**Background**

Robotics labs and small builders of humanoids buy arms that end in a plain wrist, and want a hand that can use tools, cups and parts made for people. We sell arm accessories from a catalogue and want to add a five-finger right hand that is bolted on, plugged in and programmed. It is a premium product: function and reliability come before cost. We expect to sell 120 a year.

**Goals**

- A thumb and four fingers with six independently driven motions: each finger closes alone, and the thumb both swings across the palm and bends.
- Carry 5 kg hung from the four curled fingers.
- Press with 10 N at any fingertip and at the thumb's pad, and hold a 1 kg object in a pinch.
- Close fully within 1.5 s, unloaded.
- Keep its grip when the supply is cut.
- No loose play in fingers at rest.
- A lab technician can exchange a complete finger with hand tools, without adjusting it.

**Constraints**

- At most 240 mm from wrist face to longest fingertip. The palm, without the thumb, is at most 95 mm wide and 45 mm thick.
- At most 650 g.
- The arm ends in a 50 mm diameter with a 38 mm spigot, up to 10 mm long. Four radial M3 threads stand in it at 90° to each other, 6 mm from the hand's end face and at 45° to the palm. The arm has no room for any part of the hand.
- Supply is 24 V, 3 A at most, and commands come over CAN, all in one cable.
- Used indoors, in dry rooms, without washing.

The designer's answer:

## What the loads ask of each finger

Five kilograms on four fingers is 12.3 N each, borne on the middle segment. The 10 N at a fingertip is harder, because it acts far out and the grip must be built up by the motor. The hand must also hold both loads without current. The arm offers only a spigot and a cable, so every motor has to fit in the hand.

## Six motors, sixteen joints

| Choice | Option | Verdict |
|---|---|---|
| Motors | One per joint | Sixteen gearmotors of 19.4 g weigh 310 g, nearly half the limit. A drive 58 mm long doesn't fit a 26 mm finger segment. |
| | **One per commanded motion** | Six weigh 116 g. The other ten joints are linked. |
| Coupling | Tendons | They wrap round objects, but only pull, and they stretch. An exchanged finger would need tensioning. |
| | **Rigid links** | They push and pull, and need no setting. The curl is fixed. |
| Base joint | Worm and wheel | A wheel of 6 mm radius fits the knuckle. At 0.90 N m its tooth force is 150 N; with module 0.5 and 4 mm width the root sees 150/(4 × 0.5 × 0.35) = 214 MPa, too much for bronze in repeated use. |
| | **Screw, nut and crank** | At least seven turns of thread share the load, and the screw locks itself. |

Four drives lie side by side in the palm, each in line with its finger. Their housings are 14.5 mm wide at a pitch of about 20 mm, which gives an 83 mm palm with covers. The swing motor lies across the palm below them. The bend motor fills the thumb's root segment, which is why that segment is 55 mm between pivots.

## One screw drive, used six times

The bought gearmotor is 12 mm in diameter and 30 mm long, with a 100:1 gearbox of 73% efficiency. At its 1.25 A limit it gives 2.1 mN m × 100 × 0.73 = 153 N mm. A Tr4 × 1 screw needs 0.38 N mm per newton at a friction of 0.12, so the thread gives 153/0.38 = 400 N. The link sits 5.7 mm off the screw's axis and presses the nut against its guide. I estimate that 290 N remains at the link, to be tested.

- **Holding:** the thread's slope is 1/(π × 3.5) = 0.091. Friction on 15° flanks is 0.12/cos 15° = 0.124, so the screw doesn't run back.
- **Wear:** with a finger closed, 7.3 turns are still engaged: 400/(7.3 × π × 3.5 × 0.5) = 10 MPa on bronze.
- **Thrust:** a collar between two 5 × 10 × 4 thrust bearings, 830 N static each, keeps the force off the gearbox in both directions.
- **Speed:** 45,000 rpm/100 × 1 mm = 7.5 mm/s.

## How a finger curls

The nut pushes a 12.4 mm link against a 7 mm crank on the first bone. One link from the knuckle turns the middle bone, and a second from the first bone turns the end bone. The base closes to 80°, and the middle joint follows by about 61°.

With the finger straight, 10 N at the middle of the longest pad acts 72 mm from the base. The linked joints add 18 mm of effective lever, so the drive link needs 10 × 90/5.0 = 180 N. Closed, I estimate up to 226 N. That exceeds the estimated 139 N at rated current, so the motor tightens the grip for half a second at its limit and the screw then holds it. The hanging load needs 12.3 × 44.5/5.0 = 109 N.

Pivots are hardened 2 mm pins. Bones turn on them in bronze bushes, steel links in reamed eyes. A light tension spring, 1 to 2.5 N, pulls each finger open so that the drive's play stays on one side, except when the palm is down and the finger less than about 35° closed.

## A thumb that swings and bends

The swing covers 75° on a 3 mm shaft in a yoke of the frame. Its 7.3 mm crank is set so that the arm is 6.4 mm at both ends of travel. Ten newtons sideways at 104 mm needs 10 × 104/6.4 = 163 N.

The bend drive turns the middle bone. One link lifts the root at the same time, and another curls the tip. Near the straight pose the linked joints give 10 N an effective lever of 126 mm, so the nut's link needs 10 × 126/6.4 = 197 N.

## Pieces for 120 hands a year

| Pieces | Material | Process |
|---|---|---|
| Frame, knuckles, bones, swing bracket and housing, motor plates | Aluminium 7075-T6 | Milled; the bones' pivot holes finished in jigs |
| Wrist | Aluminium 6061-T6 | Turned, then milled and drilled |
| Lead screws | Stainless steel 303 | Turned, socket milled |
| Nuts; bushes | Phosphor bronze | Milled and tapped; turned |
| Links | Stainless spring steel 301 | Laser-cut, drilled, reamed |
| Headed pins | Stainless steel 420 | Turned, hardened, ground |
| Thumb pivot screws | Steel 11SMnPb30 | Turned |
| Springs | Spring steel | Coiled |
| Shells, sleeves, tips, covers, lead clip | PA12 | Powder-printed; visible covers painted |
| Pads | NBR rubber | Moulded |
| Light guide | Acrylic | Laser-cut |
| Circuit boards | FR4 | Etched, assembled |

Thirteen printed shapes at this volume don't repay injection moulds. Printing also allows the curved lips and clips without slides, but asks for 0.2 mm of play. The milled pieces need inside corners that a cutter can reach. The other 28 pivot pins are bought needle rollers, and motors, thrust bearings and standard screws are bought too.

## Power and wires

A board in the wrist turns 24 V into 9 V for the motors. With all six at their limit the hand takes 9 V × 6.1 A = 55 W, or 2.3 A before losses and about 2.5 A with them. The main board under the back cover carries six drivers and the CAN link. Each motor has one eight-wire lead with a plug. Only the thumb's lead crosses moving joints; it passes near the swing axis, held at both sides of its loop. No wire enters a finger.

## Build and repair

1. Build each screw drive in its housing, then add the bones, links and covers of its finger or thumb.
2. Fit the swing drive, bracket and shaft to the frame.
3. Set each finger on its key on the frame, fix it with two screws, and then hook its spring, which lies over one of them.
4. Add wrist, palm shell and thumb, then boards and leads, then back shell and cover.

To exchange a finger, unclip the cover, take out three shell screws and lift off the back shell. Unplug the motors and the feed, take out two board screws and lift off the board. Then unhook the finger's spring and remove its two screws. The key locates the new one. The host then commands it to find its zero.

## Check against the brief

- **Six motions:** met; one drive for each finger and two for the thumb.
- **5 kg hanging:** to be tested; 109 N per drive against 830 N static in the bearing. With the palm level, 49 N × 120 mm puts about 240 N on each of the two most loaded M3 neck screws.
- **10 N at the tips:** to be tested. I expect 290 N against 226 N for a finger and 197 N for the thumb, but if friction rises to 0.15 only about 236 N remains.
- **1 kg pinch:** to be tested; the pads need a friction of 9.8/(2 × 10) = 0.49.
- **Closing time:** met; 9.2 mm/7.5 mm/s = 1.2 s for a finger and for the thumb's swing.
- **Grip without power:** to be tested with the chosen grease. The thread locks at a friction of 0.12, but below 0.088 it would leave the load to the gearbox.
- **No loose play:** partly missed. With the palm down, a finger outweighs its spring over roughly the first 35° of closing. The spring acts on the first bone only, so the linked joints keep their small running play. Before release, each finger needs a spring at the crank that outweighs it and a light one at each linked joint. Thicker wire alone won't do. The straight middle finger weighs on its base joint with about 10 N mm, which takes 10/4.7 = 2.1 N at the crank, where the spring gives 1 N. A coil of 0.4 mm wire that starts at 3 N in the present 3.2 mm would reach 6.6 N with the finger closed, and about 1,700 MPa in its hooks, too much for repeated use. A wider place for this spring has to be worked out in the knuckle, and places for the light ones at the bones. The fingertip sum must then be repeated, because the springs add to the 226 N that a closed fingertip asks of the drive link. The model doesn't have these springs yet; it still shows only the one light spring on each finger.
- **Finger exchange:** met, with hand tools and no mechanical setting.
- **Size:** met; 215 mm long, palm 83 mm wide and about 38 mm thick, from the ball of the thumb to the back cover.
- **Mass:** estimated at 560 to 590 g; to be weighed.
- **Wrist interface:** the 38 mm socket, 10 mm deep, and its four holes at 45°, 6 mm from the face, match in nominal size. The longest spigot has no play in it yet, so the socket's fit and depth must be toleranced. The M3 mounting screws are not among the hand's pieces and must be added.
- **Supply and cable:** about 2.5 A of 3 A in one cable; to be measured. The cable's arm end has no plug yet; the buyer must name the type.
- **Dry indoor use:** met; without washing, the open joints need no seals.
- **Cost:** not costed.

Four weak spots stay open. The fixed curl leaves the closed fingertips about 20 mm off the palm, so thin things must be pinched; I have to ask the buyer whether that suits the tools. There is no overload clutch: about 36 N on a fingertip reaches the bearing's static rating. A yielding part in the drive has to be worked out. The swing spring has little fatigue margin in the room it has, and is renewed with the motors; its life must be calculated, and a larger spring given room if it won't last as long as they do. Grip force is judged from motor current, since there are no touch sensors; whether that is exact enough is also a question for the buyer.

design.py (build123d, millimetres) builds the pieces and their assembly, and ends with product, the parts list, where each made piece names the folder of its shop programs. Its other words: bodies: what moves as one, the first standing still; joins: how the copies of a body hold; joints: a tree, each at 0 in the pose drawn; stops: copies that meet at the end of a range; loops: pins that close a linkage; couples: gears, screws, belts and cables; springs: their two ends; order: each copy with the way it comes from, and how far; show: about six seconds of the product at work; stands: false if it is held, hung or bolted down; mounted: what a wall, door or bench holds; part_of: the larger machine; yearly: how many are made in a year; spec: the ratings, loads, sizes and flows of such a product; drives: what moves each axis; tools: tool points with their payload; harnesses: wires and cables with their ends, holds and runs, cut to length. Part 1 of 3:

FILE: design.py
"""Five-finger dexterous right hand: six brushless screw drives, sixteen joints."""
import functools
import math

from build123d import *


def polar(centre, radius, angle):
    return (centre[0] + radius * math.cos(math.radians(angle)), centre[1] + radius * math.sin(math.radians(angle)))


# Fits and fasteners
PIN, SHAFT = 2, 3
PRESS, SLIP, RUN = -0.01, 0.01, 0.03  # reamed holes that grip a ground pin (270 MPa round the thinnest 7075 eye), let it slide in, or run on it in grease
BUSH_PRESS, PIN_MOUTH = -0.02, 2.3  # a thin bronze bush gives more than a pin; the chamfer where a pin enters
PIVOT_BUSH_D, PIVOT_BUSH_L = 3, 2.8
PEG_L, PEG_NECK, HOOK = 6, 1, 1.15  # grooved pin for a spring, its neck from the end, and the first coil from its middle
GAP, BOND = 0.2, 0.1  # play of printed covers, and the glue line or seat that they lie on
LINK_T, SLIT, EYE, SHANK = 1.5, 1.7, 2, 1.5
CLEARANCE = {1.6: 1.8, 1.7: 1.9, 2: 2.2, 3: 3.4}
COUNTERSINK = {2: 4.5, 3: 6.8}
TAP_DRILL = {1.6: 1.25, 1.7: 1.3, 2: 1.6, 3: 2.5, 4: 3}
PITCH = {1.6: 0.35, 2: 0.4, 3: 0.5, 4: 1}  # 4 is the lead screw, Tr4 x 1
TAP_DEPTH = {1.6: 4.6, 2: 4, 3: 6}
DRILL_PAST = 1

# Wrist
WRIST_D, WRIST_H, WRIST_TOP_D, WRIST_SHOULDER, WRIST_ROUND = 50, 28.5, 43, 21, 8
SOCKET_D, SOCKET_H = 38, 10
MOUNT_Z, MOUNT_MOUTH, MOUNT_ANGLES = 6, 5.6, (45, 135, 225, 315)
ROOM_D, LEDGE_Z, VAULT_D, VAULT_Z = 36, 22, 27, 25
CABLE_D, CABLE_Z, CABLE_END, BOOT_HOLE = 6.9, 15.5, 58, 9
BOOT_D, BOOT_TIP_D, BOOT_L = 12, 9, 16
BOOT_SCREW_Y, BOOT_SCREW_L, BOOT_BITE = 22, 6, 0.3  # a set screw locks the boot against pull and twist
WRIST_BOARD_D, WRIST_BOARD_T, WRIST_BOARD_SCREWS = 35.5, 1.2, [(-15.3, 0), (15.3, 0)]
WAY_W, WAY_L, WAY_Y = 7.5, 16, -0.5  # lead way through the neck
THERMAL_PAD = (-2.8, 6.2, 5.8, 11.8)  # from x, to x, from y, to y: clear of the brake resistors, it leads the converter's heat from its vias into the wrist
FOOT_W, FOOT_DOWELS, FOOT_DOWEL_L = 26, [(-10.5, 0), (10.5, 0)], 6
CLIP_Y, CLIP_W, CLIP_T, CLIP_GRIP, CLIP_LEAD_Z, CLIP_SCREW_Z = 3, 4.4, 2.6, 2.8, 37, 41.8  # holds the thumb's lead on the foot's side
FOOT_SCREWS = [(x, y) for x in (-8, 8) for y in (-4, 4)]

# Screw drive, the same for all six axes: z along the screw from the housing's end face, the nut's lug toward +y
BAR = 14.5
MOTOR_D, MOTOR_L, MOTOR_PILOT, MOTOR_SCREWS = 12, 30, 5, [(-4.75, 0), (4.75, 0)]
MOTOR_HEAD_ROOM, MOTOR_HEAD_SUNK = 3.3, 0.6  # the motor's screws lie under the rear bearing
MOTOR_SHAFT_L, SHAFT_FLAT, SOCKET_L = 6.5, 1, 4.5  # a D-shaft in a D-socket; the flat is measured from the axis
RELIEF_X, RELIEF_R = 1.15, 0.55  # the socket's corners are relieved beside the flat, so that its whole width bears: 92 MPa at the current limit
PLATE_T, PLATE_SCREWS, SPIGOT_D, SPIGOT_L = 6, [(5.5, 5.5), (-5.5, -5.5)], 12, 0.8
JOURNAL_D, BEARING_D, BEARING_W, WASHER_T = 5, 10, 4, 1.2  # thrust ball bearing F5-10M, 830 N static, one on each side of the collar
SHIM_T = 0.2  # picked in steps of 0.02, so that the plate just nips the two bearings
SCREW_D, SCREW_TAIL, SCREW_TIP, COLLAR_D, COLLAR_T, JOURNAL_TOP = 4, -3.8, 22, 8, 1, 2.6
THREAD_ANGLE, CREST_GAP = 30, 0.1  # Tr4 x 1 in screw and nut alike: between the flanks, and over the crests
BORE, NUT_L, LUG_W, LUG_Y, LUG_SLOT = 7, 10, 4.5, 5.7, 4.6
NOSE_D, NOSE_L = 6.4, 0.5  # the thumb's nuts meet the bearing's washer with this, while their lug is still clear of its slot's end
LEAD_Y, LEAD_SLOT_W, LEAD_SLOT_DEPTH = 2.5, 6, 1  # the leads leave the end cap along the axis, or sideways through its slot
SEAT_TOP, SEAT_FLOOR = COLLAR_T + BEARING_W, -BEARING_W - SHIM_T

# Fingers: base pivot (x, z), splay, length of the tip; index and ring finger share their tip
FINGERS = {"index": (31.2, 129.5, 2, 25.2), "middle": (11.2, 129.5, 0, 32.5), "ring": (-9, 129.5, -2, 25.2), "little": (-29, 124.3, -5, 23.5)}
FINGER_HOME, FINGER_RANGE = -2, 80  # at home the nut lies on the bearing's washer
# Pivots (y, z) from the base pivot, +y toward the back
BASE, MIDDLE, END = (0, 0), (-3.4, 25.5), (2.3, 52.3)
ANCHOR_1, EYE_1, KNEE_1 = (-3.3, -3.2), polar(MIDDLE, 6.2, -16), (-2.8, 3)
ANCHOR_2, EYE_2, KNEE_2 = (-3.7, 29.7), (-2.4, 51.7), (-1.3, 46.5)
CRANK_R, CRANK_AT, DRIVE_LINK = 7, -42, 12.4
CRANK = polar(BASE, CRANK_R, CRANK_AT)
NUT_PIN = (LUG_Y, CRANK[1] - math.sqrt(DRIVE_LINK**2 - (LUG_Y - CRANK[0]) ** 2))
KNUCKLE_END, KNUCKLE_FLOOR, KNUCKLE_SILL, KNUCKLE_R, KNUCKLE_SLOT_END = -30, -7.5, -6.3, 3.2, -21.3
KNUCKLE_SCREWS, KNUCKLE_BACK_SCREWS = [(-5.3, -19.5), (5.3, -14.5)], [(5.3, -20.5)]  # through to the frame, and for board or shell
HEAD_SEAT_Y, HEAD_SEAT_W = 2.75, 4.2
KEY_Z, KEY_L, KEY_W, KEY_H = -21, 12, 4, 0.8  # a key on the frame locates each knuckle
SPRING_X, SPRING_PEG, REBATE_X = -5.3, (7.2, -23.7), -3.5
REBATES = [(5.2, -26.5), (HEAD_SEAT_Y, KNUCKLE_SCREWS[0][1] - HEAD_SEAT_W / 2)]  # room for peg and spring: y of the floor, z of the end
FINGER_SPRING = (0.36, 3.2, math.dist(SPRING_PEG, CRANK) - 2 * HOOK)  # wire, outside, fitted length
PIN_HEAD_D, PIN_HEAD_H, PIN_HEAD_BEVEL, LAND_D, PIN_RAMP, PIN_LEAD_IN = 3.2, 0.7, 0.3, PIN + SLIP - PRESS, 0.2, (0.15, 0.4)
KNUCKLE_PIN, CRANK_PIN, END_PIN = (BAR, 3), (10.6, 5.8), (8.5, 1.8)  # pins with heads: length, land
DOWELS = {"Short pin": 4.3, "Bone pin": 6.8, "Tip pin": 7.8, "Middle pin": 9.8, "Thumb pin": 11.8}  # the other pivots are needle rollers, shut in at their ends by a slot, fork or sleeve
BONE_W, FORK_GAP, MIDDLE_W, TONGUE_W, END_W = 7.3, 7.4, 10.8, 4, 8.5
BONE_FRONT, BONE_BACK, END_FRONT = -5.7, 4.7, -6
BACK_BRIDGE, PALM_BRIDGE = (2, 3, 12), (-3.8, 19, 23.2)  # face toward the link, from, to
FORK_TOP, TONGUE_Z, MIDDLE_SLIT_FLOOR, MIDDLE_SLIT_TOP = 32.8, 45.5, 3, 50.1
END_POCKET_FLOOR, END_POCKET_TOP, END_SHOULDER = -4.6, 56.2, 57.4
TANG_FRONT, TANG_BACK, TANG_TOP, TIP_SCREW_Z = 0, 3.2, 68, 65
FINGER_W, FINGER_FRONT, FINGER_BACK = 15.2, -8, 7.3
FIRST_SLEEVE = [(-9, 7.5), (-2, 7.7), (2.5, 3.6), (8, 2.3), (8, 18), (0, 21), (-9, 20.4)]
MIDDLE_SLEEVE = [(-9, 27), (-3, 22.2), (2, 22.2), (8, 24), (8, 46.5), (1, 50.6), (-3, 49.8), (-9, 47.9)]
FIRST_WINDOW, FIRST_WINDOW_R, MIDDLE_WINDOW, MIDDLE_WINDOW_R = 15, 2.8, 39, 3.8
TIP_Z, PAD_FLOOR, PAD_START = 52.6, -1.8, 59.4
PAD_WRAP = [(PAD_FLOOR, -3.4), (-0.3, -1.8), (4.5, -0.8)]  # the pad runs on over the tip: y and z of its seat, from the tip's end
# Fingertip: share of its length, half width, front, back
TIP_ROWS = [(0, 7.5, -7.8, 7.3), (0.25, 7.5, -8.2, 6.5), (0.5, 7.4, -8.3, 5.4), (0.7, 7.2, -7.7, 4.8), (0.85, 6.4, -6.3, 4.3),
            (0.94, 4.9, -4.6, 3.4), (0.985, 3, -2.9, 2), (1, 1.4, -1.5, 0.6)]
RIDGES, THUMB_RIDGES, GROOVE_W, GROOVE_DEPTH = 6, 8, 0.4, 0.3

# Thumb: s along it from the swing axis, w across, z as in the hand
SWING_AXIS, SWING_POSE, SWING_HOME, SWING_SHUT = (26, -12), 49, 29, 104
SWING_Y, SWING_Z, SWING_X, SWING_HOUSING_L, SWING_CRANK_R, SHORT_LINK = 1, 51.5, 8.3, 23.7, 7.3, 7
SWING_STEP, SWING_SLOT_FROM = 5.8, 4
SWING_FRONT_SCREWS, SWING_FRONT_THREAD, SWING_BACK_SCREWS = [(-5.3, 7.6), (5.3, 7.6)], 5, [(5.3, 7.9), (5.3, 16.9)]
SWING_CRANK_AT = 143  # set against the link's slant, so that the arm is 6.4 at both ends of the swing
SWING_CRANK = polar((0, 0), SWING_CRANK_R, SWING_CRANK_AT)
CRANK_FLOOR, CRANK_FLOOR_R, CRANK_FLARE = polar((0, 0), 1, SWING_CRANK_AT), 2, 26  # the floor of the slit in the crank
HORN_LOW, HORN_HIGH, HORN_ROOM = 56.1, 59, (3.3, 12)  # the spring's horn over the crank, and the corner of its rebate in the housing
SWING_PEG, POST_W, POST_TOP = (-14, 2, 61.1), 4.2, -0.4  # the spring's other peg stands on a post of the frame
LUG_R, LUG_T, LOWER_LUG, UPPER_LUG = 3.25, 4, 48.8, 61.2  # the faces of the frame's lugs that look at each other
BUSH_D, BUSH_FLANGE_D, BUSH_FLANGE, SWING_SHAFT_L, SHAFT_SCREW_L = 4, 6, 0.5, 20, 3
BRACKET_W, BRACKET_GAP, BRACKET_BOSS, BRACKET_FORK_TOP, LIFT_SLIT_FROM = 12, 6, -4.5, 61.6, 59
BRACKET_LOW, BRACKET_HIGH, BRACKET_FLOOR = LOWER_LUG + BUSH_FLANGE + 0.05, UPPER_LUG - BUSH_FLANGE - 0.05, 4.7
ROOT, LIFT_ANCHOR, BEND, THUMB_END = (8, 55.5), (7.5, 64.5), (63, 55.3), (87.5, 46)
THUMB_RANGE, THUMB_DRIVE_S, THUMB_DRIVE_Z, THUMB_BLOCK_L = 47, 46, 42.8, 7
THUMB_GUIDE_END, THUMB_GUIDE_HALF, THUMB_GUIDE_TOP, THUMB_SLOT_FROM = 66, 4.4, THUMB_DRIVE_Z + 3.4, 4.1
LEDGE_TOP, LEDGE_ENDS = THUMB_DRIVE_Z + LUG_Y, (58.8, THUMB_GUIDE_END)  # near and far ledge beside the nut's lug, which guide it and keep its pin in
# The far ledge falls in steps under the lift link, and still keeps the nut from turning at full bend: start and floor of each step
LEDGE_STEPS, LEDGE_STEP_R = [(51.5, LEDGE_TOP), (55.5, THUMB_GUIDE_TOP + 1), (58.3, THUMB_GUIDE_TOP)], 1.3
BEND_CRANK_R, THUMB_CURL, THUMB_HOME = 6.8, 37, -1.4
BEND_CRANK, CURL_ANCHOR, CURL_EYE = polar(BEND, BEND_CRANK_R, -108), polar(BEND, 4.6, -32), polar(THUMB_END, 4.5, 78)
BEND_SLIT_FLOOR, BEND_SLIT_TOP, THUMB_FORK_END = BEND_CRANK[0] + 2.5, BEND[1] - 2.4, THUMB_END[0] + 4
LIFT_KNEE, LIFT_HORN, SPINE_PEG_S = (52.5, 52.2), (38, 60.9), 16.5
THUMB_SPRING = (0.55, 4, LIFT_HORN[0] - SPINE_PEG_S - 2 * HOOK)
THUMB_NUT_PIN = (BEND_CRANK[0] - math.sqrt(SHORT_LINK**2 - (BEND_CRANK[1] - THUMB_DRIVE_Z - LUG_Y) ** 2), THUMB_DRIVE_Z + LUG_Y)
SPINE_W, SPINE_TOP, CHEEK_GAP, CHEEK_W, SIDE_LINK, HUB_D = 4.5, ROOT[1] + 3, 8, 12, 3.1, 4.4
ROOT_HUB_W, HUB_W = BRACKET_GAP - 0.1, CHEEK_GAP - 0.1
# The thumb comes off its bracket with two pivot screws: shank, its length, threaded length, head, its height
ANCHOR_SCREW = (PIN, BRACKET_W / 2 - BRACKET_BOSS, (BRACKET_W - CHEEK_GAP) / 2, 4, 1.3)
ROOT_SCREW = (SHAFT, BRACKET_W, (BRACKET_W - BRACKET_GAP) / 2, 4.4, 1.3)
DRIVER_SLOT_W, DRIVER_SLOT_DEPTH = 1, 0.6  # as wide as the smallest cutter
WING_S, WING_W, WING_Z, WING_L, WING_T = 30, 8.6, 52, 5, 2
# s, half width, bottom, top
THUMB_ROWS = [(8, 11.6, 35.5, 68), (20, 12.6, 34.7, 67.7), (33, 13, 33.5, 66.3), (45, 12.8, 32.7, 64.4), (57, 12.1, 33, 61.2), (68, 11.4, 34, 58.8),
              (78, 10.7, 34.5, 57.2), (88, 10, 33.6, 54.7)]
THUMB_TIP_ROWS = [(82, 10.2, 34, 55), (89, 10, 33.5, 54.7), (95, 10, 33.3, 53.8), (101, 9.7, 33.7, 52.9), (106, 9.1, 33.3, 51), (110, 8.2, 32.3, 47.8),
                  (113, 6.7, 31.8, 44.2), (114.8, 4.6, 32.5, 40.8), (115.5, 2.3, 34.3, 38)]
THUMB_FULL, THUMB_WALL = 2.7, 1.3
THUMB_SADDLE = (76, 40)  # where the sleeve is screwed to the middle bone
ROOT_SHELL = [(10.5, 30), (57.5, 30), (60.3, 43), (61.2, 53), (59.3, 63), (59.3, 71), (22, 71), (13.5, 64.5), (10.5, 58.7)]
ROOT_RELIEF, ROOT_RELIEF_SKEW = [(0, 50), (6, 50), (22, 71), (0, 71)], 0.2  # the rear corner that passes the palm's edge as the spread thumb lifts is cut off flat
THUMB_SLEEVE = [(58.9, 30), (82.1, 30), (86.9, 46), (85.8, 51), (83.2, 60), (66.3, 63), (62.2, 54), (61.2, 43)]  # its rims stay 0.45 clear at home
KEEPER_D, KEEPER_W, EAR_R, EAR_T = 12, 6.8, 0.9, 0.8  # pads in the sleeve and ears on the tip lie over the ends of the pins
THUMB_TIP = [(83, 30), (118, 30), (118, 58), (93, 58), (87.6, 46)]
TIE_POST, TIE_POST_W = [(12, 35), (12, 36.5), (9.7, 36.5), (9.7, 41.5), (5.2, 41.5), (5.2, 40.2), (8.2, 40.2), (8.2, 35, 1)], 3  # the motor's lead is tied to it
THUMB_SEAM = [(5, 59.2), (42.5, 55.4), (48.5, 58.8), (64, 56.8)]
COVER_TABS = [(24, 10.7, 55), (40, 10.9, 53.5)]  # s, w of the outer face, z of the tip
THUMB_LINE, THUMB_LINE_W = [(15.5, 54.6), (43.5, 51.8), (50, 55.2), (62, 53.4)], 0.6
THUMB_PAD = [(92.5, 57), (98, 48), (104, 46.3), (110, 42.3), (117, 36.5)]
THUMB_TANG, THUMB_TIP_SCREW = (101, 40.3, 44), 98.5  # end, bottom, top

# Palm: z, left, right, front, back, width of the left and the right flank, fullness of the back
PALM_ROWS = [(26, -20.5, 21, -10.3, 10.8, 5, 5, 3), (30, -20.9, 21.5, -10.7, 11.2, 5, 5, 3), (35, -25.7, 28.6, -13.2, 12.8, 7, 8, 3.2),
             (42, -31.2, 35.3, -15.4, 14.6, 7, 9, 3.6), (49, -33.8, 38.6, -16.4, 15.4, 6, 8, 4), (62, -36.3, 41, -16.5, 15.6, 5, 8, 4),
             (75, -37.5, 42.6, -16.5, 15.7, 5, 9, 4), (95, -38.8, 43.6, -16.5, 15.4, 5.5, 7, 4.4), (114, -39.4, 43.6, -16.5, 14, 5.5, 5.5, 5.2),
             (140, -39.4, 42.4, -16, 9.5, 5.5, 5, 6)]
SEAM_Y, WALL, PALM_TOP = -2, 1.8, 138  # the shells part at their widest line
THENAR, KNUCKLE_BULGE = 3, 2.6
SCALLOPS, SCALLOP_R = [(22.2, 127.6), (2.1, 127.2), (-18.5, 124.6)], 13  # x and z of the dips in the back's edge between the knuckles
RECESS_APEX, RECESS_FLOOR, RECESS_BROW = (21, -12.1, 61), -9.3, 74.5
UPPER_FACET, LOWER_FACET, CREASE_DEPTH, CREASE_RUN = (0.46, -0.07), (0.22, 0.17), 0.9, 9  # facets: their fall along x and z
DECK_ARCH = [(-46, 111), (-34, 113.7), (-15, 117.7), (5, 120), (25, 120.6), (50, 120)]  # x, z of the front edge
DECK_RISE = [(-22, -1.8), (-16, 0), (-8, 2), (0, 2.6), (6, 5), (11, 9), (17, 15)]  # y, height over that edge
THUMB_WINDOW = [(22, 40.5, 2), (29, 40.5, 3), (36.4, 47.4, 8), (38.2, 58, 20), (38.2, 68.3, 5), (18.6, 68.3, 3), (18, 48.3, 1), (22, 44.4, 1)]  # wide enough for the whole swing, and open below for the lead
UPPER_PAD = [(-31, 102), (-29.8, 108.6), (-25, 112.3), (-9, 114.8), (10, 116.5), (25.5, 117.3), (32.5, 115.5), (35, 108.3), (32.8, 100.4), (26, 95),
             (17, 93.2), (5, 95), (-7.5, 97), (-23.5, 96.5), (-29.2, 97.3)]
LOWER_PAD = [(-14, 92.2), (-4.5, 92.9), (0.3, 91.7), (1.4, 88), (-1, 81.7), (-3, 74.7), (-3.2, 65), (-2.1, 54),
             (-3.6, 49.3), (-10, 47.8), (-20.5, 49.3), (-26.5, 54.3), (-29.2, 62), (-29.9, 70), (-30, 77.5), (-28.8, 86), (-23.5, 90.3)]
PAD_SEAT, PAD_T, DIMPLE_D, DIMPLE_PITCH = -15.7, 1.2, 1.8, 2.7
COVER = [(-35, 91), (-33, 104.3), (-25.3, 110.9), (-12, 113.4), (4.5, 112), (20, 105.5), (32, 96), (37.5, 85), (37.2, 69), (34.2, 54), (28, 46.6),
         (15.5, 44.7), (-3, 44.8), (-20.5, 46.5), (-29.5, 54.2), (-33.6, 70.4)]
COVER_CENTRE, CROWN_SIZE, CROWN_H, COVER_SUNK = (2, 75), 0.83, 2.3, 0.8
HATCH = [(-20, 48, 5), (-12, 47.8), (-10, 45.3), (5, 45.3), (7, 47.6), (20, 47.4, 2), (20, 62, 3), (32, 62, 3), (32, 91, 5),
         (12, 103, 8), (-15, 103, 2), (-18, 99, 2), (-29, 99, 4), (-29, 57, 5)]
LATCHES, LATCH_ARM, LATCH_T, LATCH_H, BARB = [(-29, 82, -1), (32, 76, 1)], 8.5, 1.2, 2.3, 0.6  # x of the hatch's edge, z, side
NAIL_NOTCH, NAIL_W = (-33.4, 7.6, 82), 8  # under the cover's rim, on the flank of the little finger
LIGHT, LIGHT_L, LIGHT_W = (2, 56.7), 18, 2
FRAME_T, FRAME_BACK = 3, -BAR / 2
FRAME = [(-15, 35, 2), (15, 35, 2), (18, LOWER_LUG - LUG_T, 0), (18, 74, 3), (35.5, 78, 3), (39.3, 118.5, 2), (-6, 118, 2), (-35, 110, 2), (-31, 62, 8), (-24, 46, 8)]
# The yoke carries the thumb's two lugs: a web between them, a gusset above and below, and round roots; 250 MPa with 50 N on the thumb's pad
YOKE_FRONT, YOKE_ROOT, YOKE_FILLET = -11.1, 20.5, 3.1
YOKE = [(10, 39.5), (16.5, 39.5), (22.5, LOWER_LUG - LUG_T, 3), (30, LOWER_LUG - LUG_T), (30, LOWER_LUG), (YOKE_ROOT, LOWER_LUG, 2), (YOKE_ROOT, UPPER_LUG, 2), (30, UPPER_LUG),
        (30, UPPER_LUG + LUG_T), (22.5, UPPER_LUG + LUG_T, 3), (18, 69, 4), (18, 74), (10, 79)]
FRAME_WINDOWS = [(-13, 87, 16, 18), (17, 93, 16, 11)]
# The palm side of the frame thickens in two steps, as far as the shell allows: y of the face, outline
KEEL_Y = -13.75
KEEL = [(-12, [(-14, 39.5, 2), (12, 39.5, 2), (12, 50, 0), (-14, 50, 0)]),
        (KEEL_Y, [(-21.5, 46, 5), (12, 46, 0), (12, 82, 4), (32.5, 82, 3), (34, 105.5, 3), (-29.5, 105.5, 3), (-27.5, 62, 8)])]
BACKBONE = (0.4, 3.4, 63.5, 111)  # the rib between the two middle motors: from x, to x, from z, to z
SWING_PLAY = 0.15  # of the swing housing between foot and stop, whose widths stray by 0.11 in all; its countersunk screws centre it
FOOT_TOP, WAY_FLOOR = SWING_Z - (BAR + SWING_PLAY) / 2, -5
SWING_STOPS = [(SWING_X - 4, SWING_X, SWING_Z - 3, SWING_Z + 3), (10, 16, 2 * SWING_Z - FOOT_TOP, 62)]  # with the foot they seat the swing housing
PALM_SCREWS, PALM_BOSS_D, BOSS_POCKET_D = [(20.5, 78), (-15.7, 71.5), (1.2, 115.3)], 5, 6.4
RIBS, RIB_T = [(-24, -3, 57), (-27, -3, 67), (-28, -3, 77), (-28, 1, 87), (-28, 31, 101)], 1.2  # from x, to x, z: they rest the pads on the frame
BOARD_T, SPACER_L = 1, 2
BOARD = [(-18.5, 47.3, 1), (20, 47.3, 1), (20, 61.5, 1), (7.5, 61.5, 1), (7.5, 82, 1), (31, 82, 1), (31, 106, 1), (22, 112.5, 1), (-10, 112.5, 1), (-27, 107, 1),
         (-27, 82, 1), (-3.5, 82, 1), (-3.5, 61.5, 1), (-18.5, 61.5, 1)]

# Electrics
SUPPLY_VOLTS, SUPPLY_AMPS, MOTOR_VOLTS = 24, 3, 9
PEAK_AMPS, AXIS_AMPS = 1.25, 1  # the most that flows in a motor, and that its driver takes from the rail
SUPPLY_NETS, FEED_NETS = ["+24V", "GND", "CANH", "CANL"], [*["+9V"] * 3, *["GND"] * 3, "CANH", "CANL"]
MOTOR_SOCKETS = [(24.6, 85.5, 0), (12.6, 85.5, 0), (-8.6, 85.5, 0), (-20.6, 85.5, 0), (12.6, 50.8, 0), (-15, 54.8, 90)]  # x, z and turn on the main board
MOTOR_SOCKET_H = 3.1  # latching Pico-Clasp sockets, pitch 1
FEED_SOCKET, FEED_SOCKET_H, TERMINAL_Y = (-2.5, 51.2), 2, -9.5  # a low Pico-Lock socket, pitch 1.5

# Places
FINGER_AT = [Pos(x, 0, z) * Rot(0, splay, 0) for x, z, splay, _ in FINGERS.values()]
THUMB_AT = Pos(*SWING_AXIS) * Rot(0, 0, -SWING_POSE)
THUMB_DRIVE = Location(Plane((THUMB_DRIVE_S, 0, THUMB_DRIVE_Z), x_dir=(0, 1, 0), z_dir=(1, 0, 0)))
SWING_DRIVE = Pos(SWING_X, SWING_Y, SWING_Z) * Rot(0, 90, 0) * Rot(0, 0, 180)
DRIVE_AT = [*(f * Pos(0, 0, KNUCKLE_END) for f in FINGER_AT), THUMB_AT * THUMB_DRIVE, SWING_DRIVE]
BOARD_Y = BAR / 2 + SPACER_L


def point(place, x, y, z):
    return (place * Pos(x, y, z)).position


def way(place, x, y, z):
    return (point(place, x, y, z) - place.position).normalized()


def motor_nets(n):
    return [f"M{n}U", f"M{n}V", f"M{n}W", "GND", "+3V3", f"HALL{n}A", f"HALL{n}B", f"HALL{n}C"]


def from_front(place, spots):
    return [(p.X, p.Z) for p in (point(place, x, 0, z) for x, z in spots)]


SWING_PIN = point(THUMB_AT, *SWING_CRANK, SWING_Z)
SWING_NUT_PIN = Vector(SWING_PIN.X - math.sqrt(SHORT_LINK**2 - (SWING_PIN.Y - SWING_Y + LUG_Y) ** 2), SWING_Y - LUG_Y, SWING_Z)
FINGER_SCREWS, FRAME_SCREWS = [s for f in FINGER_AT for s in from_front(f, KNUCKLE_SCREWS)], from_front(SWING_DRIVE, SWING_FRONT_SCREWS)
BOARD_SCREWS = from_front(FINGER_AT[1], KNUCKLE_BACK_SCREWS) + from_front(SWING_DRIVE, SWING_BACK_SCREWS[:1])
SHELL_SCREWS = [s for f in FINGER_AT[2:] for s in from_front(f, KNUCKLE_BACK_SCREWS)] + from_front(SWING_DRIVE, SWING_BACK_SCREWS[1:])
BOARD_HOLES = BOARD_SCREWS + SHELL_SCREWS[:2]
SHELL_SCREW_Y = BOARD_Y + BOARD_T + 1.6


def between_pins(a, b, hook=HOOK):
    step = (b - a).normalized() * hook
    return a + step, b - step


FINGER_SPRINGS = [between_pins(point(f, SPRING_X, *SPRING_PEG), point(f, SPRING_X, *CRANK)) for f in FINGER_AT]
THUMB_SPRING_ENDS = between_pins(*(point(THUMB_AT, s, 0, LIFT_HORN[1]) for s in (SPINE_PEG_S, LIFT_HORN[0])))
HORN_PEG = point(THUMB_AT, *SWING_CRANK, SWING_PEG[2])
SWING_SPRING_ENDS = between_pins(Vector(SWING_PEG), HORN_PEG, 1.6)
SWING_SPRING = (0.6, 3.8, math.dist(*SWING_SPRING_ENDS))


# Sketches and features that several pieces share
def outline(plane, corners):
    """A face through corners (u, v) or (u, v, corner radius)."""
    with BuildSketch(plane) as sketch:
        Polygon(*[c[:2] for c in corners], align=None)
        for u, v, radius in (c for c in corners if len(c) > 2 and c[2]):
            fillet(sketch.vertices().sort_by_distance((u, v))[0], radius)
    return sketch.sketch


def window(plane, u0, u1, v0, v1, radius=0):
    return outline(plane, [(u0, v0, radius), (u1, v0, radius), (u1, v1, radius), (u0, v1, radius)])


def belt(plane, discs):
    """The face that a belt encloses, led anticlockwise round discs (u, v, radius); a negative radius is an inside corner."""
    spans = []
    for (u, v, r), (p, q, t) in zip(discs, discs[1:] + discs[:1]):
        heading = math.degrees(math.atan2(q - v, p - u) - math.asin((t - r) / math.hypot(p - u, q - v)))
        spans.append((polar((u, v), r, heading - 90), polar((p, q), t, heading - 90), heading, t))
    with BuildSketch(plane) as sketch:
        with BuildLine():
            for (start, end, heading, radius), following in zip(spans, spans[1:] + spans[:1]):
                Line(start, end)
                if radius:
                    TangentArc(end, following[0], tangent=polar((0, 0), 1, heading))
        make_face()
    return sketch.sketch


def blob(plane, points):
    """A face within a smooth closed curve through the points."""
    heading = (Vector(points[1]) - Vector(points[-1])).normalized()
    with BuildSketch(plane) as sketch:
        with BuildLine():
            Spline(*points, points[0], tangents=(heading, heading), tangent_scalars=(1, 1))
        make_face()
    return sketch.sketch


def oval(plane, half, low, high, full):
    """A section between an ellipse (full 2) and a rectangle."""
    turns = [math.radians(a) for a in range(90, 450, 15)]
    reach = [(abs(math.cos(t)) ** full + abs(math.sin(t)) ** full) ** (-1 / full) for t in turns]
    points = [plane.from_local_coords((half * r * math.cos(t), (high + low + (high - low) * r * math.sin(t)) / 2)) for t, r in zip(turns, reach)]
    return Face(Wire([Edge.make_spline(points, periodic=True, parameters=list(range(len(points) + 1)))]))


def at_y(y):
    """The plane across y with x and z as its axes; it extrudes toward the palm side."""
    return Plane.XZ.offset(-y)


def bore(start, along, d, depth, mode=Mode.SUBTRACT):
    add(Solid.make_cylinder(d / 2, depth, Plane(start, z_dir=along)), mode=mode)


def cross_holes(plane, spots, d):
    for spot in spots:
        bore(plane.from_local_coords((*spot, -15)), plane.z_dir, d, 30)


def pin_mouths(face, spots):
    for spot in spots:
        add(Solid.make_cone(PIN_MOUTH / 2, 0, PIN_MOUTH / 2, Plane(face.from_local_coords(spot), z_dir=-face.z_dir)), mode=Mode.SUBTRACT)


def dowel_holes(plane, spots, width):
    """The pin slides through the cheek before the plane and the joint, and is tight in the cheek behind it."""
    cross_holes(plane, spots, PIN + PRESS)
    for spot in spots:
        bore(plane.from_local_coords(spot), plane.z_dir, PIN + SLIP, 15)
    pin_mouths(plane.offset(width / 2), spots)


def key_slot(plane, play=0):
    with BuildSketch(plane) as slot:
        with Locations((0, KEY_Z)):
            SlotOverall(KEY_L - play, KEY_W - play, rotation=90)
    return slot.sketch


def tapped(start, along, d, depth=None):
    depth = depth or TAP_DEPTH[d]
    bore(start, along, d, depth)
    bore(start, along, TAP_DRILL[d], depth + DRILL_PAST)


def countersunk(start, along, d, depth, mouth=None):
    mouth = mouth or COUNTERSINK[d]
    bore(start, along, CLEARANCE[d], depth)
    add(Solid.make_cone(mouth / 2, 0, mouth / 2, Plane(start, z_dir=along)), mode=Mode.SUBTRACT)


def drive_seat(place, length, slot_from):
    """Guide bore, lug slot, bearing seat, and the motor plate's register and threads"""
    along = way(place, 0, 0, 1)
    bore(place.position, along, BORE, length)
    bore(place.position, along, BEARING_D, SEAT_TOP)
    bore(place.position, along, SPIGOT_D, COLLAR_T)
    add(Solid.make_cone(BEARING_D / 2 + 0.3, BEARING_D / 2, 0.3, Plane(place).offset(COLLAR_T)), mode=Mode.SUBTRACT)
    extrude(place * window(Plane.XZ, -LUG_SLOT / 2, LUG_SLOT / 2, slot_from, length + 2, 1.6), -8.3, mode=Mode.SUBTRACT)
    for x, y in PLATE_SCREWS:
        tapped(point(place, x, y, 0), along, 1.6)


# Skin of the palm
def row_at(rows, z):
    """The sizes between two rows, on curves that never overshoot them."""
    rates = [[(v - u) / (b[0] - a[0]) for u, v in zip(a, b)] for a, b in zip(rows, rows[1:])]
    slopes = [rates[0], *([2 * p * q / (p + q) if p * q > 0 else 0 for p, q in zip(a, b)] for a, b in zip(rates, rates[1:])), rates[-1]]
    k = max(i for i, row in enumerate(rows[:-1]) if row[0] <= z)
    h = rows[k + 1][0] - rows[k][0]
    t = (z - rows[k][0]) / h
    return [(1 + 2 * t) * (1 - t) ** 2 * a + t * (1 - t) ** 2 * h * p + t * t * (3 - 2 * t) * b + t * t * (t - 1) * h * q
            for a, b, p, q in zip(rows[k], rows[k + 1], slopes[k], slopes[k + 1])]


def toward_tip(rows, count=14):
    """Rows that crowd toward a round end."""
    return [row_at(rows, rows[0][0] + (rows[-1][0] - rows[0][0]) * math.sin(math.pi / 2 * k / (count + 1)) / math.sin(math.pi / 2 * count / (count + 1))) for k in range(count + 1)]


@functools.cache
def inner_row(z, wall):
    row, above = row_at(PALM_ROWS, z)[1:], row_at(PALM_ROWS, z + 1)[1:]
    return [v + side * wall * math.hypot(1, w - v) for v, w, side in zip(row, above, (1, -1, 1, -1, 0, 0, 0))]


def ramp(value, start, end):
    t = min(max((value - start) / (end - start), 0), 1)
    return t * t * (3 - 2 * t)


def blend(softness, *values):
    """The greatest of the values (the least, if softness is negative), with the crease between them rounded."""
    return softness * math.log(sum(math.exp(v / softness) for v in values))


def palm_front(x, z, wall):
    """y of the palm side: a flat between two flanks, the ball of the thumb, and the three facets of the thumb's recess."""
    left, right, front, _, left_flank, right_flank, _ = inner_row(z, wall)
    seam = SEAM_Y + bool(wall) / 2
    flat = front - THENAR * ramp(x, -3.5, 4) * ramp(z, 92, 75) * ramp(z - 15 * ramp(x, 2, 24), 42, 49)
    flanks = [seam + (front - seam) * math.sqrt(max(run, 0)) for run in ((x - left) / left_flank, (right - x) / right_flank)]
    dx, dz = x - RECESS_APEX[0], z - RECESS_APEX[2]
    steep = 0.6 + ramp(x, 14, 38)
    recess = blend(-0.15, RECESS_APEX[1] + UPPER_FACET[0] * dx + UPPER_FACET[1] * dz + wall * 1.1, RECESS_APEX[1] + LOWER_FACET[0] * dx + LOWER_FACET[1] * dz + wall * 1.2,
                   front - wall - THENAR + steep * (RECESS_BROW - z) + wall * math.hypot(1, steep) if z < 100 else -60, RECESS_FLOOR + wall)
    return blend(0.35, flat, recess, *flanks)


def palm_back(x, z, wall):
    """y of the back: a full arch, with a bulge behind each knuckle."""
    left, right, _, back, _, _, full = inner_row(z, wall)
    seam = SEAM_Y - bool(wall) / 2
    bulge = KNUCKLE_BULGE * ramp(z, 108, 130) * sum(ramp(abs(x - f[0] - 1), 10, 0) for f in FINGERS.values())
    return seam + (back + bulge - seam) * max(1 - abs((2 * x - left - right) / (right - left)) ** full, 0) ** (1 / full)


@functools.cache
def palm_body(side, wall=0, low=WRIST_H, high=PALM_TOP):
    """The palm's half before (side -1) or behind (1) the seam; with a wall, the room inside it."""
    surface, rows, columns = (palm_back, 30, 40) if side > 0 else (palm_front, 54, 60)
    seam, sections = SEAM_Y - side * bool(wall) / 2, []
    for z in (low + (high - low) * k / rows for k in range(rows + 1)):
        left, right = inner_row(z, wall)[:2]
        shares = [(1 - math.cos(math.pi * k / columns)) / 2 for k in range(1, columns)]
        across = [left + (right - left) * (t + ramp(t, 0, 1) * (side > 0)) / (1 + (side > 0)) for t in shares]
        points = [(left, seam, z), *((x, surface(x, z, wall), z) for x in across), (right, seam, z)]
        knots = [0] * 3 + list(range(columns - 1)) + [columns - 2] * 3
        sections.append(Wire([Edge.make_bspline(points, knots, 3), Edge.make_line(points[-1], points[0])]))
    return Solid.make_loft(sections)


@functools.cache
def above_deck(drop=0):
    sections = []
    for x, z in DECK_ARCH:
        rise = [Vector(x, y, z + h - drop) for y, h in DECK_RISE]
        lid = [rise[-1], Vector(x, rise[-1].Y, PALM_TOP + 5), Vector(x, rise[0].Y, PALM_TOP + 5), rise[0]]
        sections.append(Wire([Edge.make_spline(rise), *(Edge.make_line(a, b) for a, b in zip(lid, lid[1:]))]))
    return Solid.make_loft(sections)


def scallops(side, wall=0):
    return [Solid.make_cylinder(SCALLOP_R + wall, 15, Plane((x, 3, z + SCALLOP_R), z_dir=(0, 1, 0))) for x, z in SCALLOPS if side > 0]


def palm_half(side, boss_d, boss_faces, ribs=()):
    """One shell, with openings for the knuckles; screw bosses and ribs stand on its inside"""
    bosses = [*ribs, *(Solid.make_cylinder(boss_d / 2, 15, Plane(face, z_dir=(0, side, 0))) for face in boss_faces)]
    with BuildPart() as half:
        add(palm_body(side) - above_deck() - scallops(side))
        add(palm_body(side, WALL, WRIST_H - 1) - above_deck(WALL) - [*bosses, *scallops(side, WALL)], mode=Mode.SUBTRACT)
        edge, crank = BAR / 2 + 0.3, BONE_W / 2 + 0.5
        opening = [(-edge, -edge), (edge, -edge), (edge, edge), (crank, edge), (crank, 9.8), (-edge - 0.5, 9.8), (-edge - 0.5, 3), (-edge, 2.5)]
        for place in FINGER_AT:
            extrude(outline(Plane(place).offset(-14), opening), 20, mode=Mode.SUBTRACT)
            for y, z in (BASE, ANCHOR_1):
                bore(point(place, 0, y, z), way(place, 1, 0, 0), PIN_HEAD_D + 0.8, edge + PIN_HEAD_H)
    return half.part


def recess_step():
    """The lower facet of the thumb's recess lies a step deeper along the diagonal crease, and runs out toward the heel."""
    across, up = LOWER_FACET
    crease = Plane(RECESS_APEX, x_dir=(-across, 1, -up), z_dir=(-1, -across - up, -1))
    section = [(CREASE_DEPTH, 0.8), (-CREASE_DEPTH, 2 * CREASE_RUN), (-4, 2 * CREASE_RUN), (-4, -3.5)]
    return Solid.extrude(outline(crease, section).face(), crease.z_dir * 27)


def make_palm_shell():
    bosses = [(x, FRAME_BACK - FRAME_T, z) for x, z in PALM_SCREWS]
    ribs = [Solid.make_box(right - left, 15, RIB_T, Plane((left, KEEL_Y - 15, z - RIB_T / 2))) for left, right, z in RIBS]
    with BuildPart() as shell:
        add(palm_half(-1, PALM_BOSS_D, bosses, ribs))
        for boss in bosses:
            bore(boss, (0, -1, 0), TAP_DRILL[1.7], 5.6)
        for pad in (UPPER_PAD, LOWER_PAD):
            extrude(blob(at_y(PAD_SEAT), pad), 5, dir=(0, -1, 0), mode=Mode.SUBTRACT)
        add(recess_step(), mode=Mode.SUBTRACT)
        extrude(outline(at_y(-5), THUMB_WINDOW), 20, mode=Mode.SUBTRACT)
    return shell.part


def cover_line(size):
    return [(COVER_CENTRE[0] + (x - COVER_CENTRE[0]) * size, COVER_CENTRE[1] + (z - COVER_CENTRE[1]) * size) for x, z in COVER]


def cover_prism(size):
    return Solid.extrude(blob(at_y(3), cover_line(size)).face(), (0, 25, 0))


def back_layer(depth):
    return palm_body(1, depth, 38, 120)


def make_back_shell():
    with BuildPart() as shell:
        add(palm_half(1, 6.4, [(x, y, z) for (x, z), y in zip(SHELL_SCREWS, (BOARD_Y + BOARD_T, BOARD_Y + BOARD_T, BAR / 2))]))
        add(cover_prism(1.007) - back_layer(COVER_SUNK + BOND), mode=Mode.SUBTRACT)
        extrude(outline(at_y(25), HATCH), 20, mode=Mode.SUBTRACT)
        x, y, z = NAIL_NOTCH
        extrude(window(at_y(y), x - 8, x, z - NAIL_W / 2, z + NAIL_W / 2, 1), -10, mode=Mode.SUBTRACT)
        for x, z in SHELL_SCREWS:
            bore((x, 0, z), (0, 1, 0), 2.4, 20)
            bore((x, SHELL_SCREW_Y, z), (0, 1, 0), 4.4, 8)
    return shell.part


def make_back_cover():
    rim, crown = (blob(Plane.XY, cover_line(size)).edge().positions([k / 48 for k in range(48)]) for size in (1.02, CROWN_SIZE))
    rings = [[(p.X, 2, p.Y) for p in rim], [(p.X, palm_back(p.X, p.Y, 0) + 0.1, p.Y) for p in rim],
             [(p.X, palm_back(p.X, p.Y, -CROWN_H) + 0.2, p.Y) for p in crown], [(p.X, 24, p.Y) for p in crown]]
    bevel = Solid.make_loft([Wire([Edge.make_spline(ring, periodic=True, parameters=list(range(49)))]) for ring in rings], ruled=True)
    with BuildPart() as cover:
        add(bevel & back_layer(-CROWN_H))
        add(cover_prism(1), mode=Mode.INTERSECT)
        add(back_layer(COVER_SUNK), mode=Mode.SUBTRACT)
        add(cover_prism(CROWN_SIZE - 0.02) & back_layer(1.6 - CROWN_H), mode=Mode.SUBTRACT)
        for x, z, side in LATCHES:  # a post with two spring arms; the barbs slope both ways, and let go when the rim is prised up
            edges = {at: palm_back(x, at, WALL) - BOND for at in (z - LATCH_ARM, z + LATCH_ARM)}
            low, inner, outer = min(edges.values()) - 1.5, x - side * (GAP + LATCH_T), x - side * GAP
            extrude(window(Plane.XY.offset(z), inner, outer, low, low + LATCH_H), LATCH_ARM, both=True)
            extrude(window(Plane.XY.offset(z), inner - side * 0.3, outer, low, palm_back(x, z, 0) + 1.3), 1.5, both=True)
            for at, edge in edges.items():
                barb = [(inner, low), (outer, low), (x + side * BARB, edge - BARB), (outer, edge + GAP), (inner, edge + GAP)]
                extrude(outline(Plane.XY.offset(at), barb), 1.5, both=True)
        extrude(light_slot(at_y(25), GAP + BOND), 15, mode=Mode.SUBTRACT)
    return cover.part


def light_slot(plane, play=0):
    with BuildSketch(plane) as slot:
        with Locations(LIGHT):
            SlotOverall(LIGHT_L + play, LIGHT_W + play)
    return slot.sketch


def make_light_guide():
    with BuildPart() as guide:
        extrude(light_slot(Plane.XY), 3)
    return guide.part


def within(p, rim, margin):
    crossings = sum((a.Y > p.Y) != (b.Y > p.Y) and a.X > p.X for a, b in zip(rim, rim[1:] + rim[:1]))
    return crossings % 2 and all(math.hypot(a.X - p.X, a.Y - p.Y) > margin for a in rim)


def palm_pad(points):
    shape = blob(Plane.XY, points).face()
    rim = shape.edge().positions([k / 200 for k in range(200)])
    grid = [Vector((i + j % 2 / 2) * DIMPLE_PITCH, j * DIMPLE_PITCH * math.sin(math.radians(60))) for i in range(-13, 14) for j in range(20, 51)]
    with BuildPart() as pad:
        extrude(shape, PAD_T, dir=(0, 0, 1))
        with Locations([(p.X, p.Y, PAD_T) for p in grid if within(p, rim, DIMPLE_D / 2 + 0.5)]):
            Cylinder(DIMPLE_D / 2, 2 * GROOVE_DEPTH, mode=Mode.SUBTRACT)
    return pad.part


def make_upper_palm_pad():
    return palm_pad(UPPER_PAD)


def make_lower_palm_pad():
    return palm_pad(LOWER_PAD)


# Skin of the fingers
def sleeve(side_view, bone_w, front, window_top, window_r):
    half, slot = FINGER_W / 2, BONE_W / 2 + GAP + BOND
    with BuildPart() as part:
        extrude(outline(Plane.XY, [(-half, FINGER_FRONT, 4), (half, FINGER_FRONT, 4), (half, FINGER_BACK, 5.2), (-half, FINGER_BACK, 5.2)]), TIP_Z)
        extrude(outline(Plane.YZ, side_view), FINGER_W, both=True, mode=Mode.INTERSECT)
        extrude(window(Plane.XY, -bone_w / 2 - GAP, bone_w / 2 + GAP, BONE_FRONT - GAP, BONE_BACK + BOND), TIP_Z, mode=Mode.SUBTRACT)
        if front < BONE_FRONT:  # way for the end bone
            extrude(window(Plane.XY, -END_W / 2 - GAP, END_W / 2 + GAP, front - GAP, 0), TIP_Z, mode=Mode.SUBTRACT)
        extrude(window(at_y(BONE_FRONT), -slot, slot, -window_top, window_top, window_r), 4, mode=Mode.SUBTRACT)
    return part.part

def make_first_sleeve():
    return sleeve(FIRST_SLEEVE, BONE_W, BONE_FRONT, FIRST_WINDOW, FIRST_WINDOW_R)


def make_middle_sleeve():
    return sleeve(MIDDLE_SLEEVE, MIDDLE_W, END_FRONT, MIDDLE_WINDOW, MIDDLE_WINDOW_R)


@functools.cache
def tip_body(length, inset=0):
    return Solid.make_loft([oval(Plane.XY.offset(TIP_Z + t * (length - inset)), half - inset, front + inset, back - inset, 3).outer_wire() for t, half, front, back in toward_tip(TIP_ROWS)])


def tip_pad_room(length):
    """All that lies on the pad's side of its seat."""
    seat = [(-20, PAD_START - 6), (PAD_FLOOR, PAD_START + 3), *((y, TIP_Z + length + z) for y, z in PAD_WRAP), (PAD_WRAP[-1][0], 110), (-20, 110)]
    return Solid.extrude(outline(Plane.YZ.offset(-30), seat).face(), (60, 0, 0))


def fingertip(length):
    with BuildPart() as tip:
        add(tip_body(length))
        add(tip_pad_room(length), mode=Mode.SUBTRACT)
        extrude(outline(Plane.YZ, [(-10, 50), (1.5, 50), (-10, 58.8)]), FINGER_W, both=True, mode=Mode.SUBTRACT)
        socket = [(END_FRONT - GAP, 50), (BONE_BACK + GAP, 50), (BONE_BACK + GAP, END_SHOULDER - 1), (TANG_BACK + GAP, END_SHOULDER + 3), (TANG_BACK + GAP, TANG_TOP + 0.3),
                  (TANG_FRONT, TANG_TOP + 0.3), (TANG_FRONT, END_SHOULDER + 1.8), (TANG_FRONT - 1.7, END_SHOULDER + GAP), (END_FRONT - GAP, END_SHOULDER + GAP)]
        extrude(outline(Plane.YZ, socket), END_W / 2 + GAP, both=True, mode=Mode.SUBTRACT)
        bore((0, *EYE_2), (1, 0, 0), PIN_HEAD_D + 2 * GAP, END_W / 2 + PIN_HEAD_H + GAP)
        countersunk((0, PAD_FLOOR, TIP_SCREW_Z), (0, 1, 0), 2, 5.6)
    return tip.part


def ridge_grooves(plane, first, last, count=RIDGES):
    """Nested loops (half width, from, to), evenly stepped from the first to the last, as cutters."""
    cutters = []
    for k in range(count):
        half, low, high = (a + (b - a) * k / (count - 1) for a, b in zip(first, last))
        outer, inner = (outline(plane, [(e - half, low + e, 0.6 * half - e), (half - e, low + e, 0.6 * half - e), (0.9 * half - e, high - e, 0.8 * half - e),
                                        (e - 0.9 * half, high - e, 0.8 * half - e)]).face() for e in (0, GROOVE_W))
        cutters.append(Solid.extrude(Face(outer.outer_wire(), [inner.outer_wire()]), plane.z_dir * 15))
    return Part(cutters)


def tip_pad(length):
    span = TIP_Z + length - PAD_START
    with BuildPart() as pad:
        add(tip_body(length) & tip_pad_room(length))
        grooves = ridge_grooves(at_y(PAD_FLOOR - 0.6), (1.9, PAD_START + 0.28 * span, PAD_START + 0.57 * span), (6.4, PAD_START + 1.2, PAD_START + 0.9 * span))
        add(grooves - tip_body(length, GROOVE_DEPTH), mode=Mode.SUBTRACT)
    return pad.part


def make_fingertip():
    return fingertip(FINGERS["index"][3])


def make_long_fingertip():
    return fingertip(FINGERS["middle"][3])


def make_short_fingertip():
    return fingertip(FINGERS["little"][3])


def make_tip_pad():
    return tip_pad(FINGERS["index"][3])


def make_long_tip_pad():
    return tip_pad(FINGERS["middle"][3])


def make_short_tip_pad():
    return tip_pad(FINGERS["little"][3])


# Skin of the thumb
def thumb_loft(rows, inset):
    planes = [Plane((s, 0, 0), x_dir=(0, -1, 0), z_dir=(1, 0, 0)) for s, *_ in rows]
    return Solid.make_loft([oval(plane, half - inset, inset - top, -bottom - inset, THUMB_FULL).outer_wire() for plane, (_, half, bottom, top) in zip(planes, rows)])


@functools.cache
def thumb_body(inset=0):
    return thumb_loft([row_at(THUMB_ROWS, s) for s in range(THUMB_ROWS[0][0], THUMB_ROWS[-1][0] + 1, 5)], inset)


@functools.cache
def thumb_tip_body():
    return thumb_loft(toward_tip(THUMB_TIP_ROWS), 0)


def across_thumb(corners, skew=0):
    return Solid.extrude(outline(at_y(-30), [(s - 30 * skew, z) for s, z in corners]).face(), (60 * skew, 60, 0))


def thumb_root_half(far):
    """The root's shell on one side of the stepped seam."""
    side = across_thumb([*THUMB_SEAM, (THUMB_SEAM[-1][0], far), (THUMB_SEAM[0][0], far)]) & across_thumb(ROOT_SHELL)
    return (thumb_body() & (side - across_thumb(ROOT_RELIEF, ROOT_RELIEF_SKEW))) - thumb_body(THUMB_WALL)


def skirt(pivot, start, sweep, half, radius, collar):
    """A curved lip inside the next shell, which covers the gap that opens under a bent joint."""
    down = polar((0, 0), 1, start)
    plane = Plane((pivot[0], 0, pivot[1]), x_dir=(0, -1, 0), z_dir=(-down[1], 0, down[0]))
    lip, rim = ((oval(plane, half + more, -4, radius + more, THUMB_FULL) - oval(plane, half - 0.8, -3, radius - 0.8, THUMB_FULL)) & window(plane, -20, 20, radius * 0.4, 30) for more in (0, collar))
    with BuildPart() as part:
        revolve(lip, Axis(plane.origin, (0, -sweep, 0)), abs(sweep))
        extrude(rim, 1.5, dir=plane.z_dir * -sweep / abs(sweep))
    return part.part


def make_thumb_shell():
    rear = min(s for s, _ in ROOT_SHELL)
    with BuildPart() as inside:  # screw bosses, a seat under the root bone and the rear wall
        for w in (-WING_W, WING_W):
            bore((WING_S, w, WING_Z), (0, 0, -1), 4.6, 20, Mode.ADD)
        extrude(window(Plane.XY.offset(THUMB_DRIVE_Z - BAR / 2), THUMB_DRIVE_S + 1, THUMB_DRIVE_S + 4, -4, 4), -5)
        extrude(window(Plane.YZ.offset(rear), -15, 15, 30, WING_Z) - window(Plane.YZ.offset(rear), -6.4, 6.4, 25, 60), THUMB_WALL)
        add(thumb_body(THUMB_WALL / 2), mode=Mode.INTERSECT)
    with BuildPart() as shell:
        add(thumb_root_half(25))
        line = [*((s, z - THUMB_LINE_W / 2) for s, z in THUMB_LINE), *((s, z + THUMB_LINE_W / 2) for s, z in THUMB_LINE[::-1])]
        add(across_thumb(line) - thumb_body(0.4), mode=Mode.SUBTRACT)
        add(inside.part)
        extrude(window(Plane(THUMB_DRIVE).offset(-GAP), -BAR / 2 - GAP, BAR / 2 + GAP, -BAR / 2, 0), THUMB_BLOCK_L + 2 * GAP, mode=Mode.SUBTRACT)
        extrude(outline(Plane.XZ, TIE_POST), TIE_POST_W / 2, both=True)
        add(skirt(BEND, -105, THUMB_RANGE - 4.5, 9.4, 19.4, 2.1))
        for w in (-WING_W, WING_W):
            bore((WING_S, w, WING_Z), (0, 0, -1), TAP_DRILL[1.7], 7)
    return shell.part


def make_thumb_cover():
    """The hooks' backs slope at 45 degrees: a nail under the open rear edge lifts the cover off."""
    face, edge = WING_L / 2 + GAP, WING_Z - BOND
    hook = [(face, 70), (face + 1.6, 70), (face + 1.6, edge - 2.3), (face, edge - 2.3), (WING_L / 2 - BARB, edge - BARB - 0.3), (WING_L / 2 - BARB, edge - BARB), (face, edge + GAP)]
    with BuildPart() as hooks:  # four hooks snap under the root bone's wings, and four tabs reach into the shell
        for side in (-1, 1):
            for w in (-5.5, 5.5):
                extrude(outline(at_y(w), [(WING_S + side * s, z) for s, z in hook]), 1.2, both=True)
            for s, w, z in COVER_TABS:
                extrude(window(Plane.YZ.offset(s), side * (w - 1.2), side * w, z, 70), 2, both=True)
        add(thumb_body(THUMB_WALL / 2), mode=Mode.INTERSECT)
    with BuildPart() as cover:
        add(thumb_root_half(75))
        add(hooks.part)
    return cover.part


def make_thumb_sleeve():
    with BuildPart() as part:
        add(thumb_body() & across_thumb(THUMB_SLEEVE))
        saddle = Solid.make_box(6.2, 7, 14, Plane((THUMB_SADDLE[0] - 3.1, -3.5, THUMB_SADDLE[1] - 14)))
        keepers = [Solid.make_cylinder(KEEPER_D / 2, 6, Plane((BEND[0], side * KEEPER_W, BEND[1]), z_dir=(0, side, 0))) for side in (-1, 1)]
        add(thumb_body(THUMB_WALL) - [saddle, *keepers], mode=Mode.SUBTRACT)
        bore((BEND[0], -CHEEK_W / 2 - 0.3, BEND[1]), (0, 1, 0), 5, CHEEK_W + 0.6)  # room for the root bone's cheeks
        bore((THUMB_SADDLE[0], 0, THUMB_SADDLE[1]), (0, 0, -1), CLEARANCE[2], 15)
        bore((THUMB_SADDLE[0], 0, THUMB_SADDLE[1] - 3), (0, 0, -1), 4.3, 15)
    return part.part


def thumb_pad_room():
    return across_thumb([(80, THUMB_PAD[0][1]), *THUMB_PAD, (130, THUMB_PAD[-1][1]), (130, 70), (80, 70)])


def make_thumb_tip():
    end, bottom, top = THUMB_TANG
    with BuildPart() as tip:
        add(thumb_tip_body() & across_thumb(THUMB_TIP))
        add(thumb_pad_room(), mode=Mode.SUBTRACT)
        add(skirt(THUMB_END, -103, 2 - THUMB_CURL, 8, 10.6, 0.5))
        socket = [(78, bottom - GAP), (end + 0.3, bottom - GAP), (end + 0.3, top), (96, top), (93.5, top + 2.5), (91, 53), (78, 53)]
        extrude(outline(Plane.XZ, socket), CHEEK_W / 2 + GAP, both=True, mode=Mode.SUBTRACT)
        for side in (-1, 1):
            extrude(belt(at_y(side * (CHEEK_W / 2 + GAP)), [(*CURL_EYE, EAR_R), (*polar(CURL_EYE, 3, -35), 2 * EAR_R)]), EAR_T, dir=(0, side, 0))
        countersunk((THUMB_TIP_SCREW, 0, top + 2), (0, 0, -1), 2, 3)
        bore((THUMB_TIP_SCREW, 0, top + 2), (0, 0, 1), COUNTERSINK[2], 10)
    return tip.part


def make_thumb_pad():
    plane = Plane((100, 0, 44), x_dir=(0, -1, 0), z_dir=(0.55, 0, 1))
    with BuildPart() as pad:
        add(thumb_tip_body() & thumb_pad_room())
        add(ridge_grooves(plane, (1.8, -4, 0), (7.5, -9, 14), THUMB_RIDGES) - Pos(plane.z_dir * -0.3) * thumb_tip_body(), mode=Mode.SUBTRACT)
    return pad.part


# Wrist and frame
def make_wrist():
    with BuildPart() as wrist:
        section = [(SOCKET_D / 2 + 0.5, 0), (WRIST_D / 2 - 0.3, 0), (WRIST_D / 2, 0.3), (WRIST_D / 2, WRIST_SHOULDER, WRIST_ROUND), (WRIST_TOP_D / 2, WRIST_H), (0, WRIST_H),
                   (0, VAULT_Z), (VAULT_D / 2, VAULT_Z), (VAULT_D / 2, LEDGE_Z), (ROOM_D / 2, LEDGE_Z), (ROOM_D / 2, SOCKET_H), (SOCKET_D / 2, SOCKET_H), (SOCKET_D / 2, 0.5)]
        revolve(outline(Plane.XZ, section), Axis.Z)
        for angle in MOUNT_ANGLES:
            countersunk((*polar((0, 0), WRIST_D / 2, angle), MOUNT_Z), (*polar((0, 0), -1, angle), 0), 3, 8, MOUNT_MOUTH)
        bore((0, WRIST_D / 2, CABLE_Z), (0, -1, 0), BOOT_HOLE, 10)
        bore((0, BOOT_SCREW_Y, 0), (0, 0, 1), 3, CABLE_Z)
        extrude(window(Plane.XY.offset(VAULT_Z), -WAY_W / 2, WAY_W / 2, WAY_Y - WAY_L / 2, WAY_Y + WAY_L / 2, 2), 5, mode=Mode.SUBTRACT)
        for x, y in FOOT_SCREWS:
            countersunk((x, y, VAULT_Z), (0, 0, 1), 3, 5)
        for x, y in WRIST_BOARD_SCREWS:
            bore((x, y, LEDGE_Z), (0, 0, 1), 2, 8)
        cross_holes(Plane.XY.offset(WRIST_H), FOOT_DOWELS, PIN + RUN)
    return wrist.part


def make_lead_clip():  # x = 0 on the foot, z = 0 on the lead
    r, screw_z = CLIP_GRIP / 2, CLIP_SCREW_Z - CLIP_LEAD_Z
    with BuildPart() as clip:
        section = [(0, -r - 1.2), (2 * r + 1.2, -r - 1.2, 2), (2 * r + 1.2, r + 1.2, 1.2), (CLIP_T, r + 1.2), (CLIP_T, screw_z + 2.2), (0, screw_z + 2.2),
                   (0, r), (2 * r, r, r - 0.1), (2 * r, -r, r - 0.1), (0, -r)]
        extrude(outline(Plane.XZ, section), CLIP_W / 2, both=True)
        cross_holes(Plane.YZ, [(0, screw_z)], CLEARANCE[2])
    return clip.part
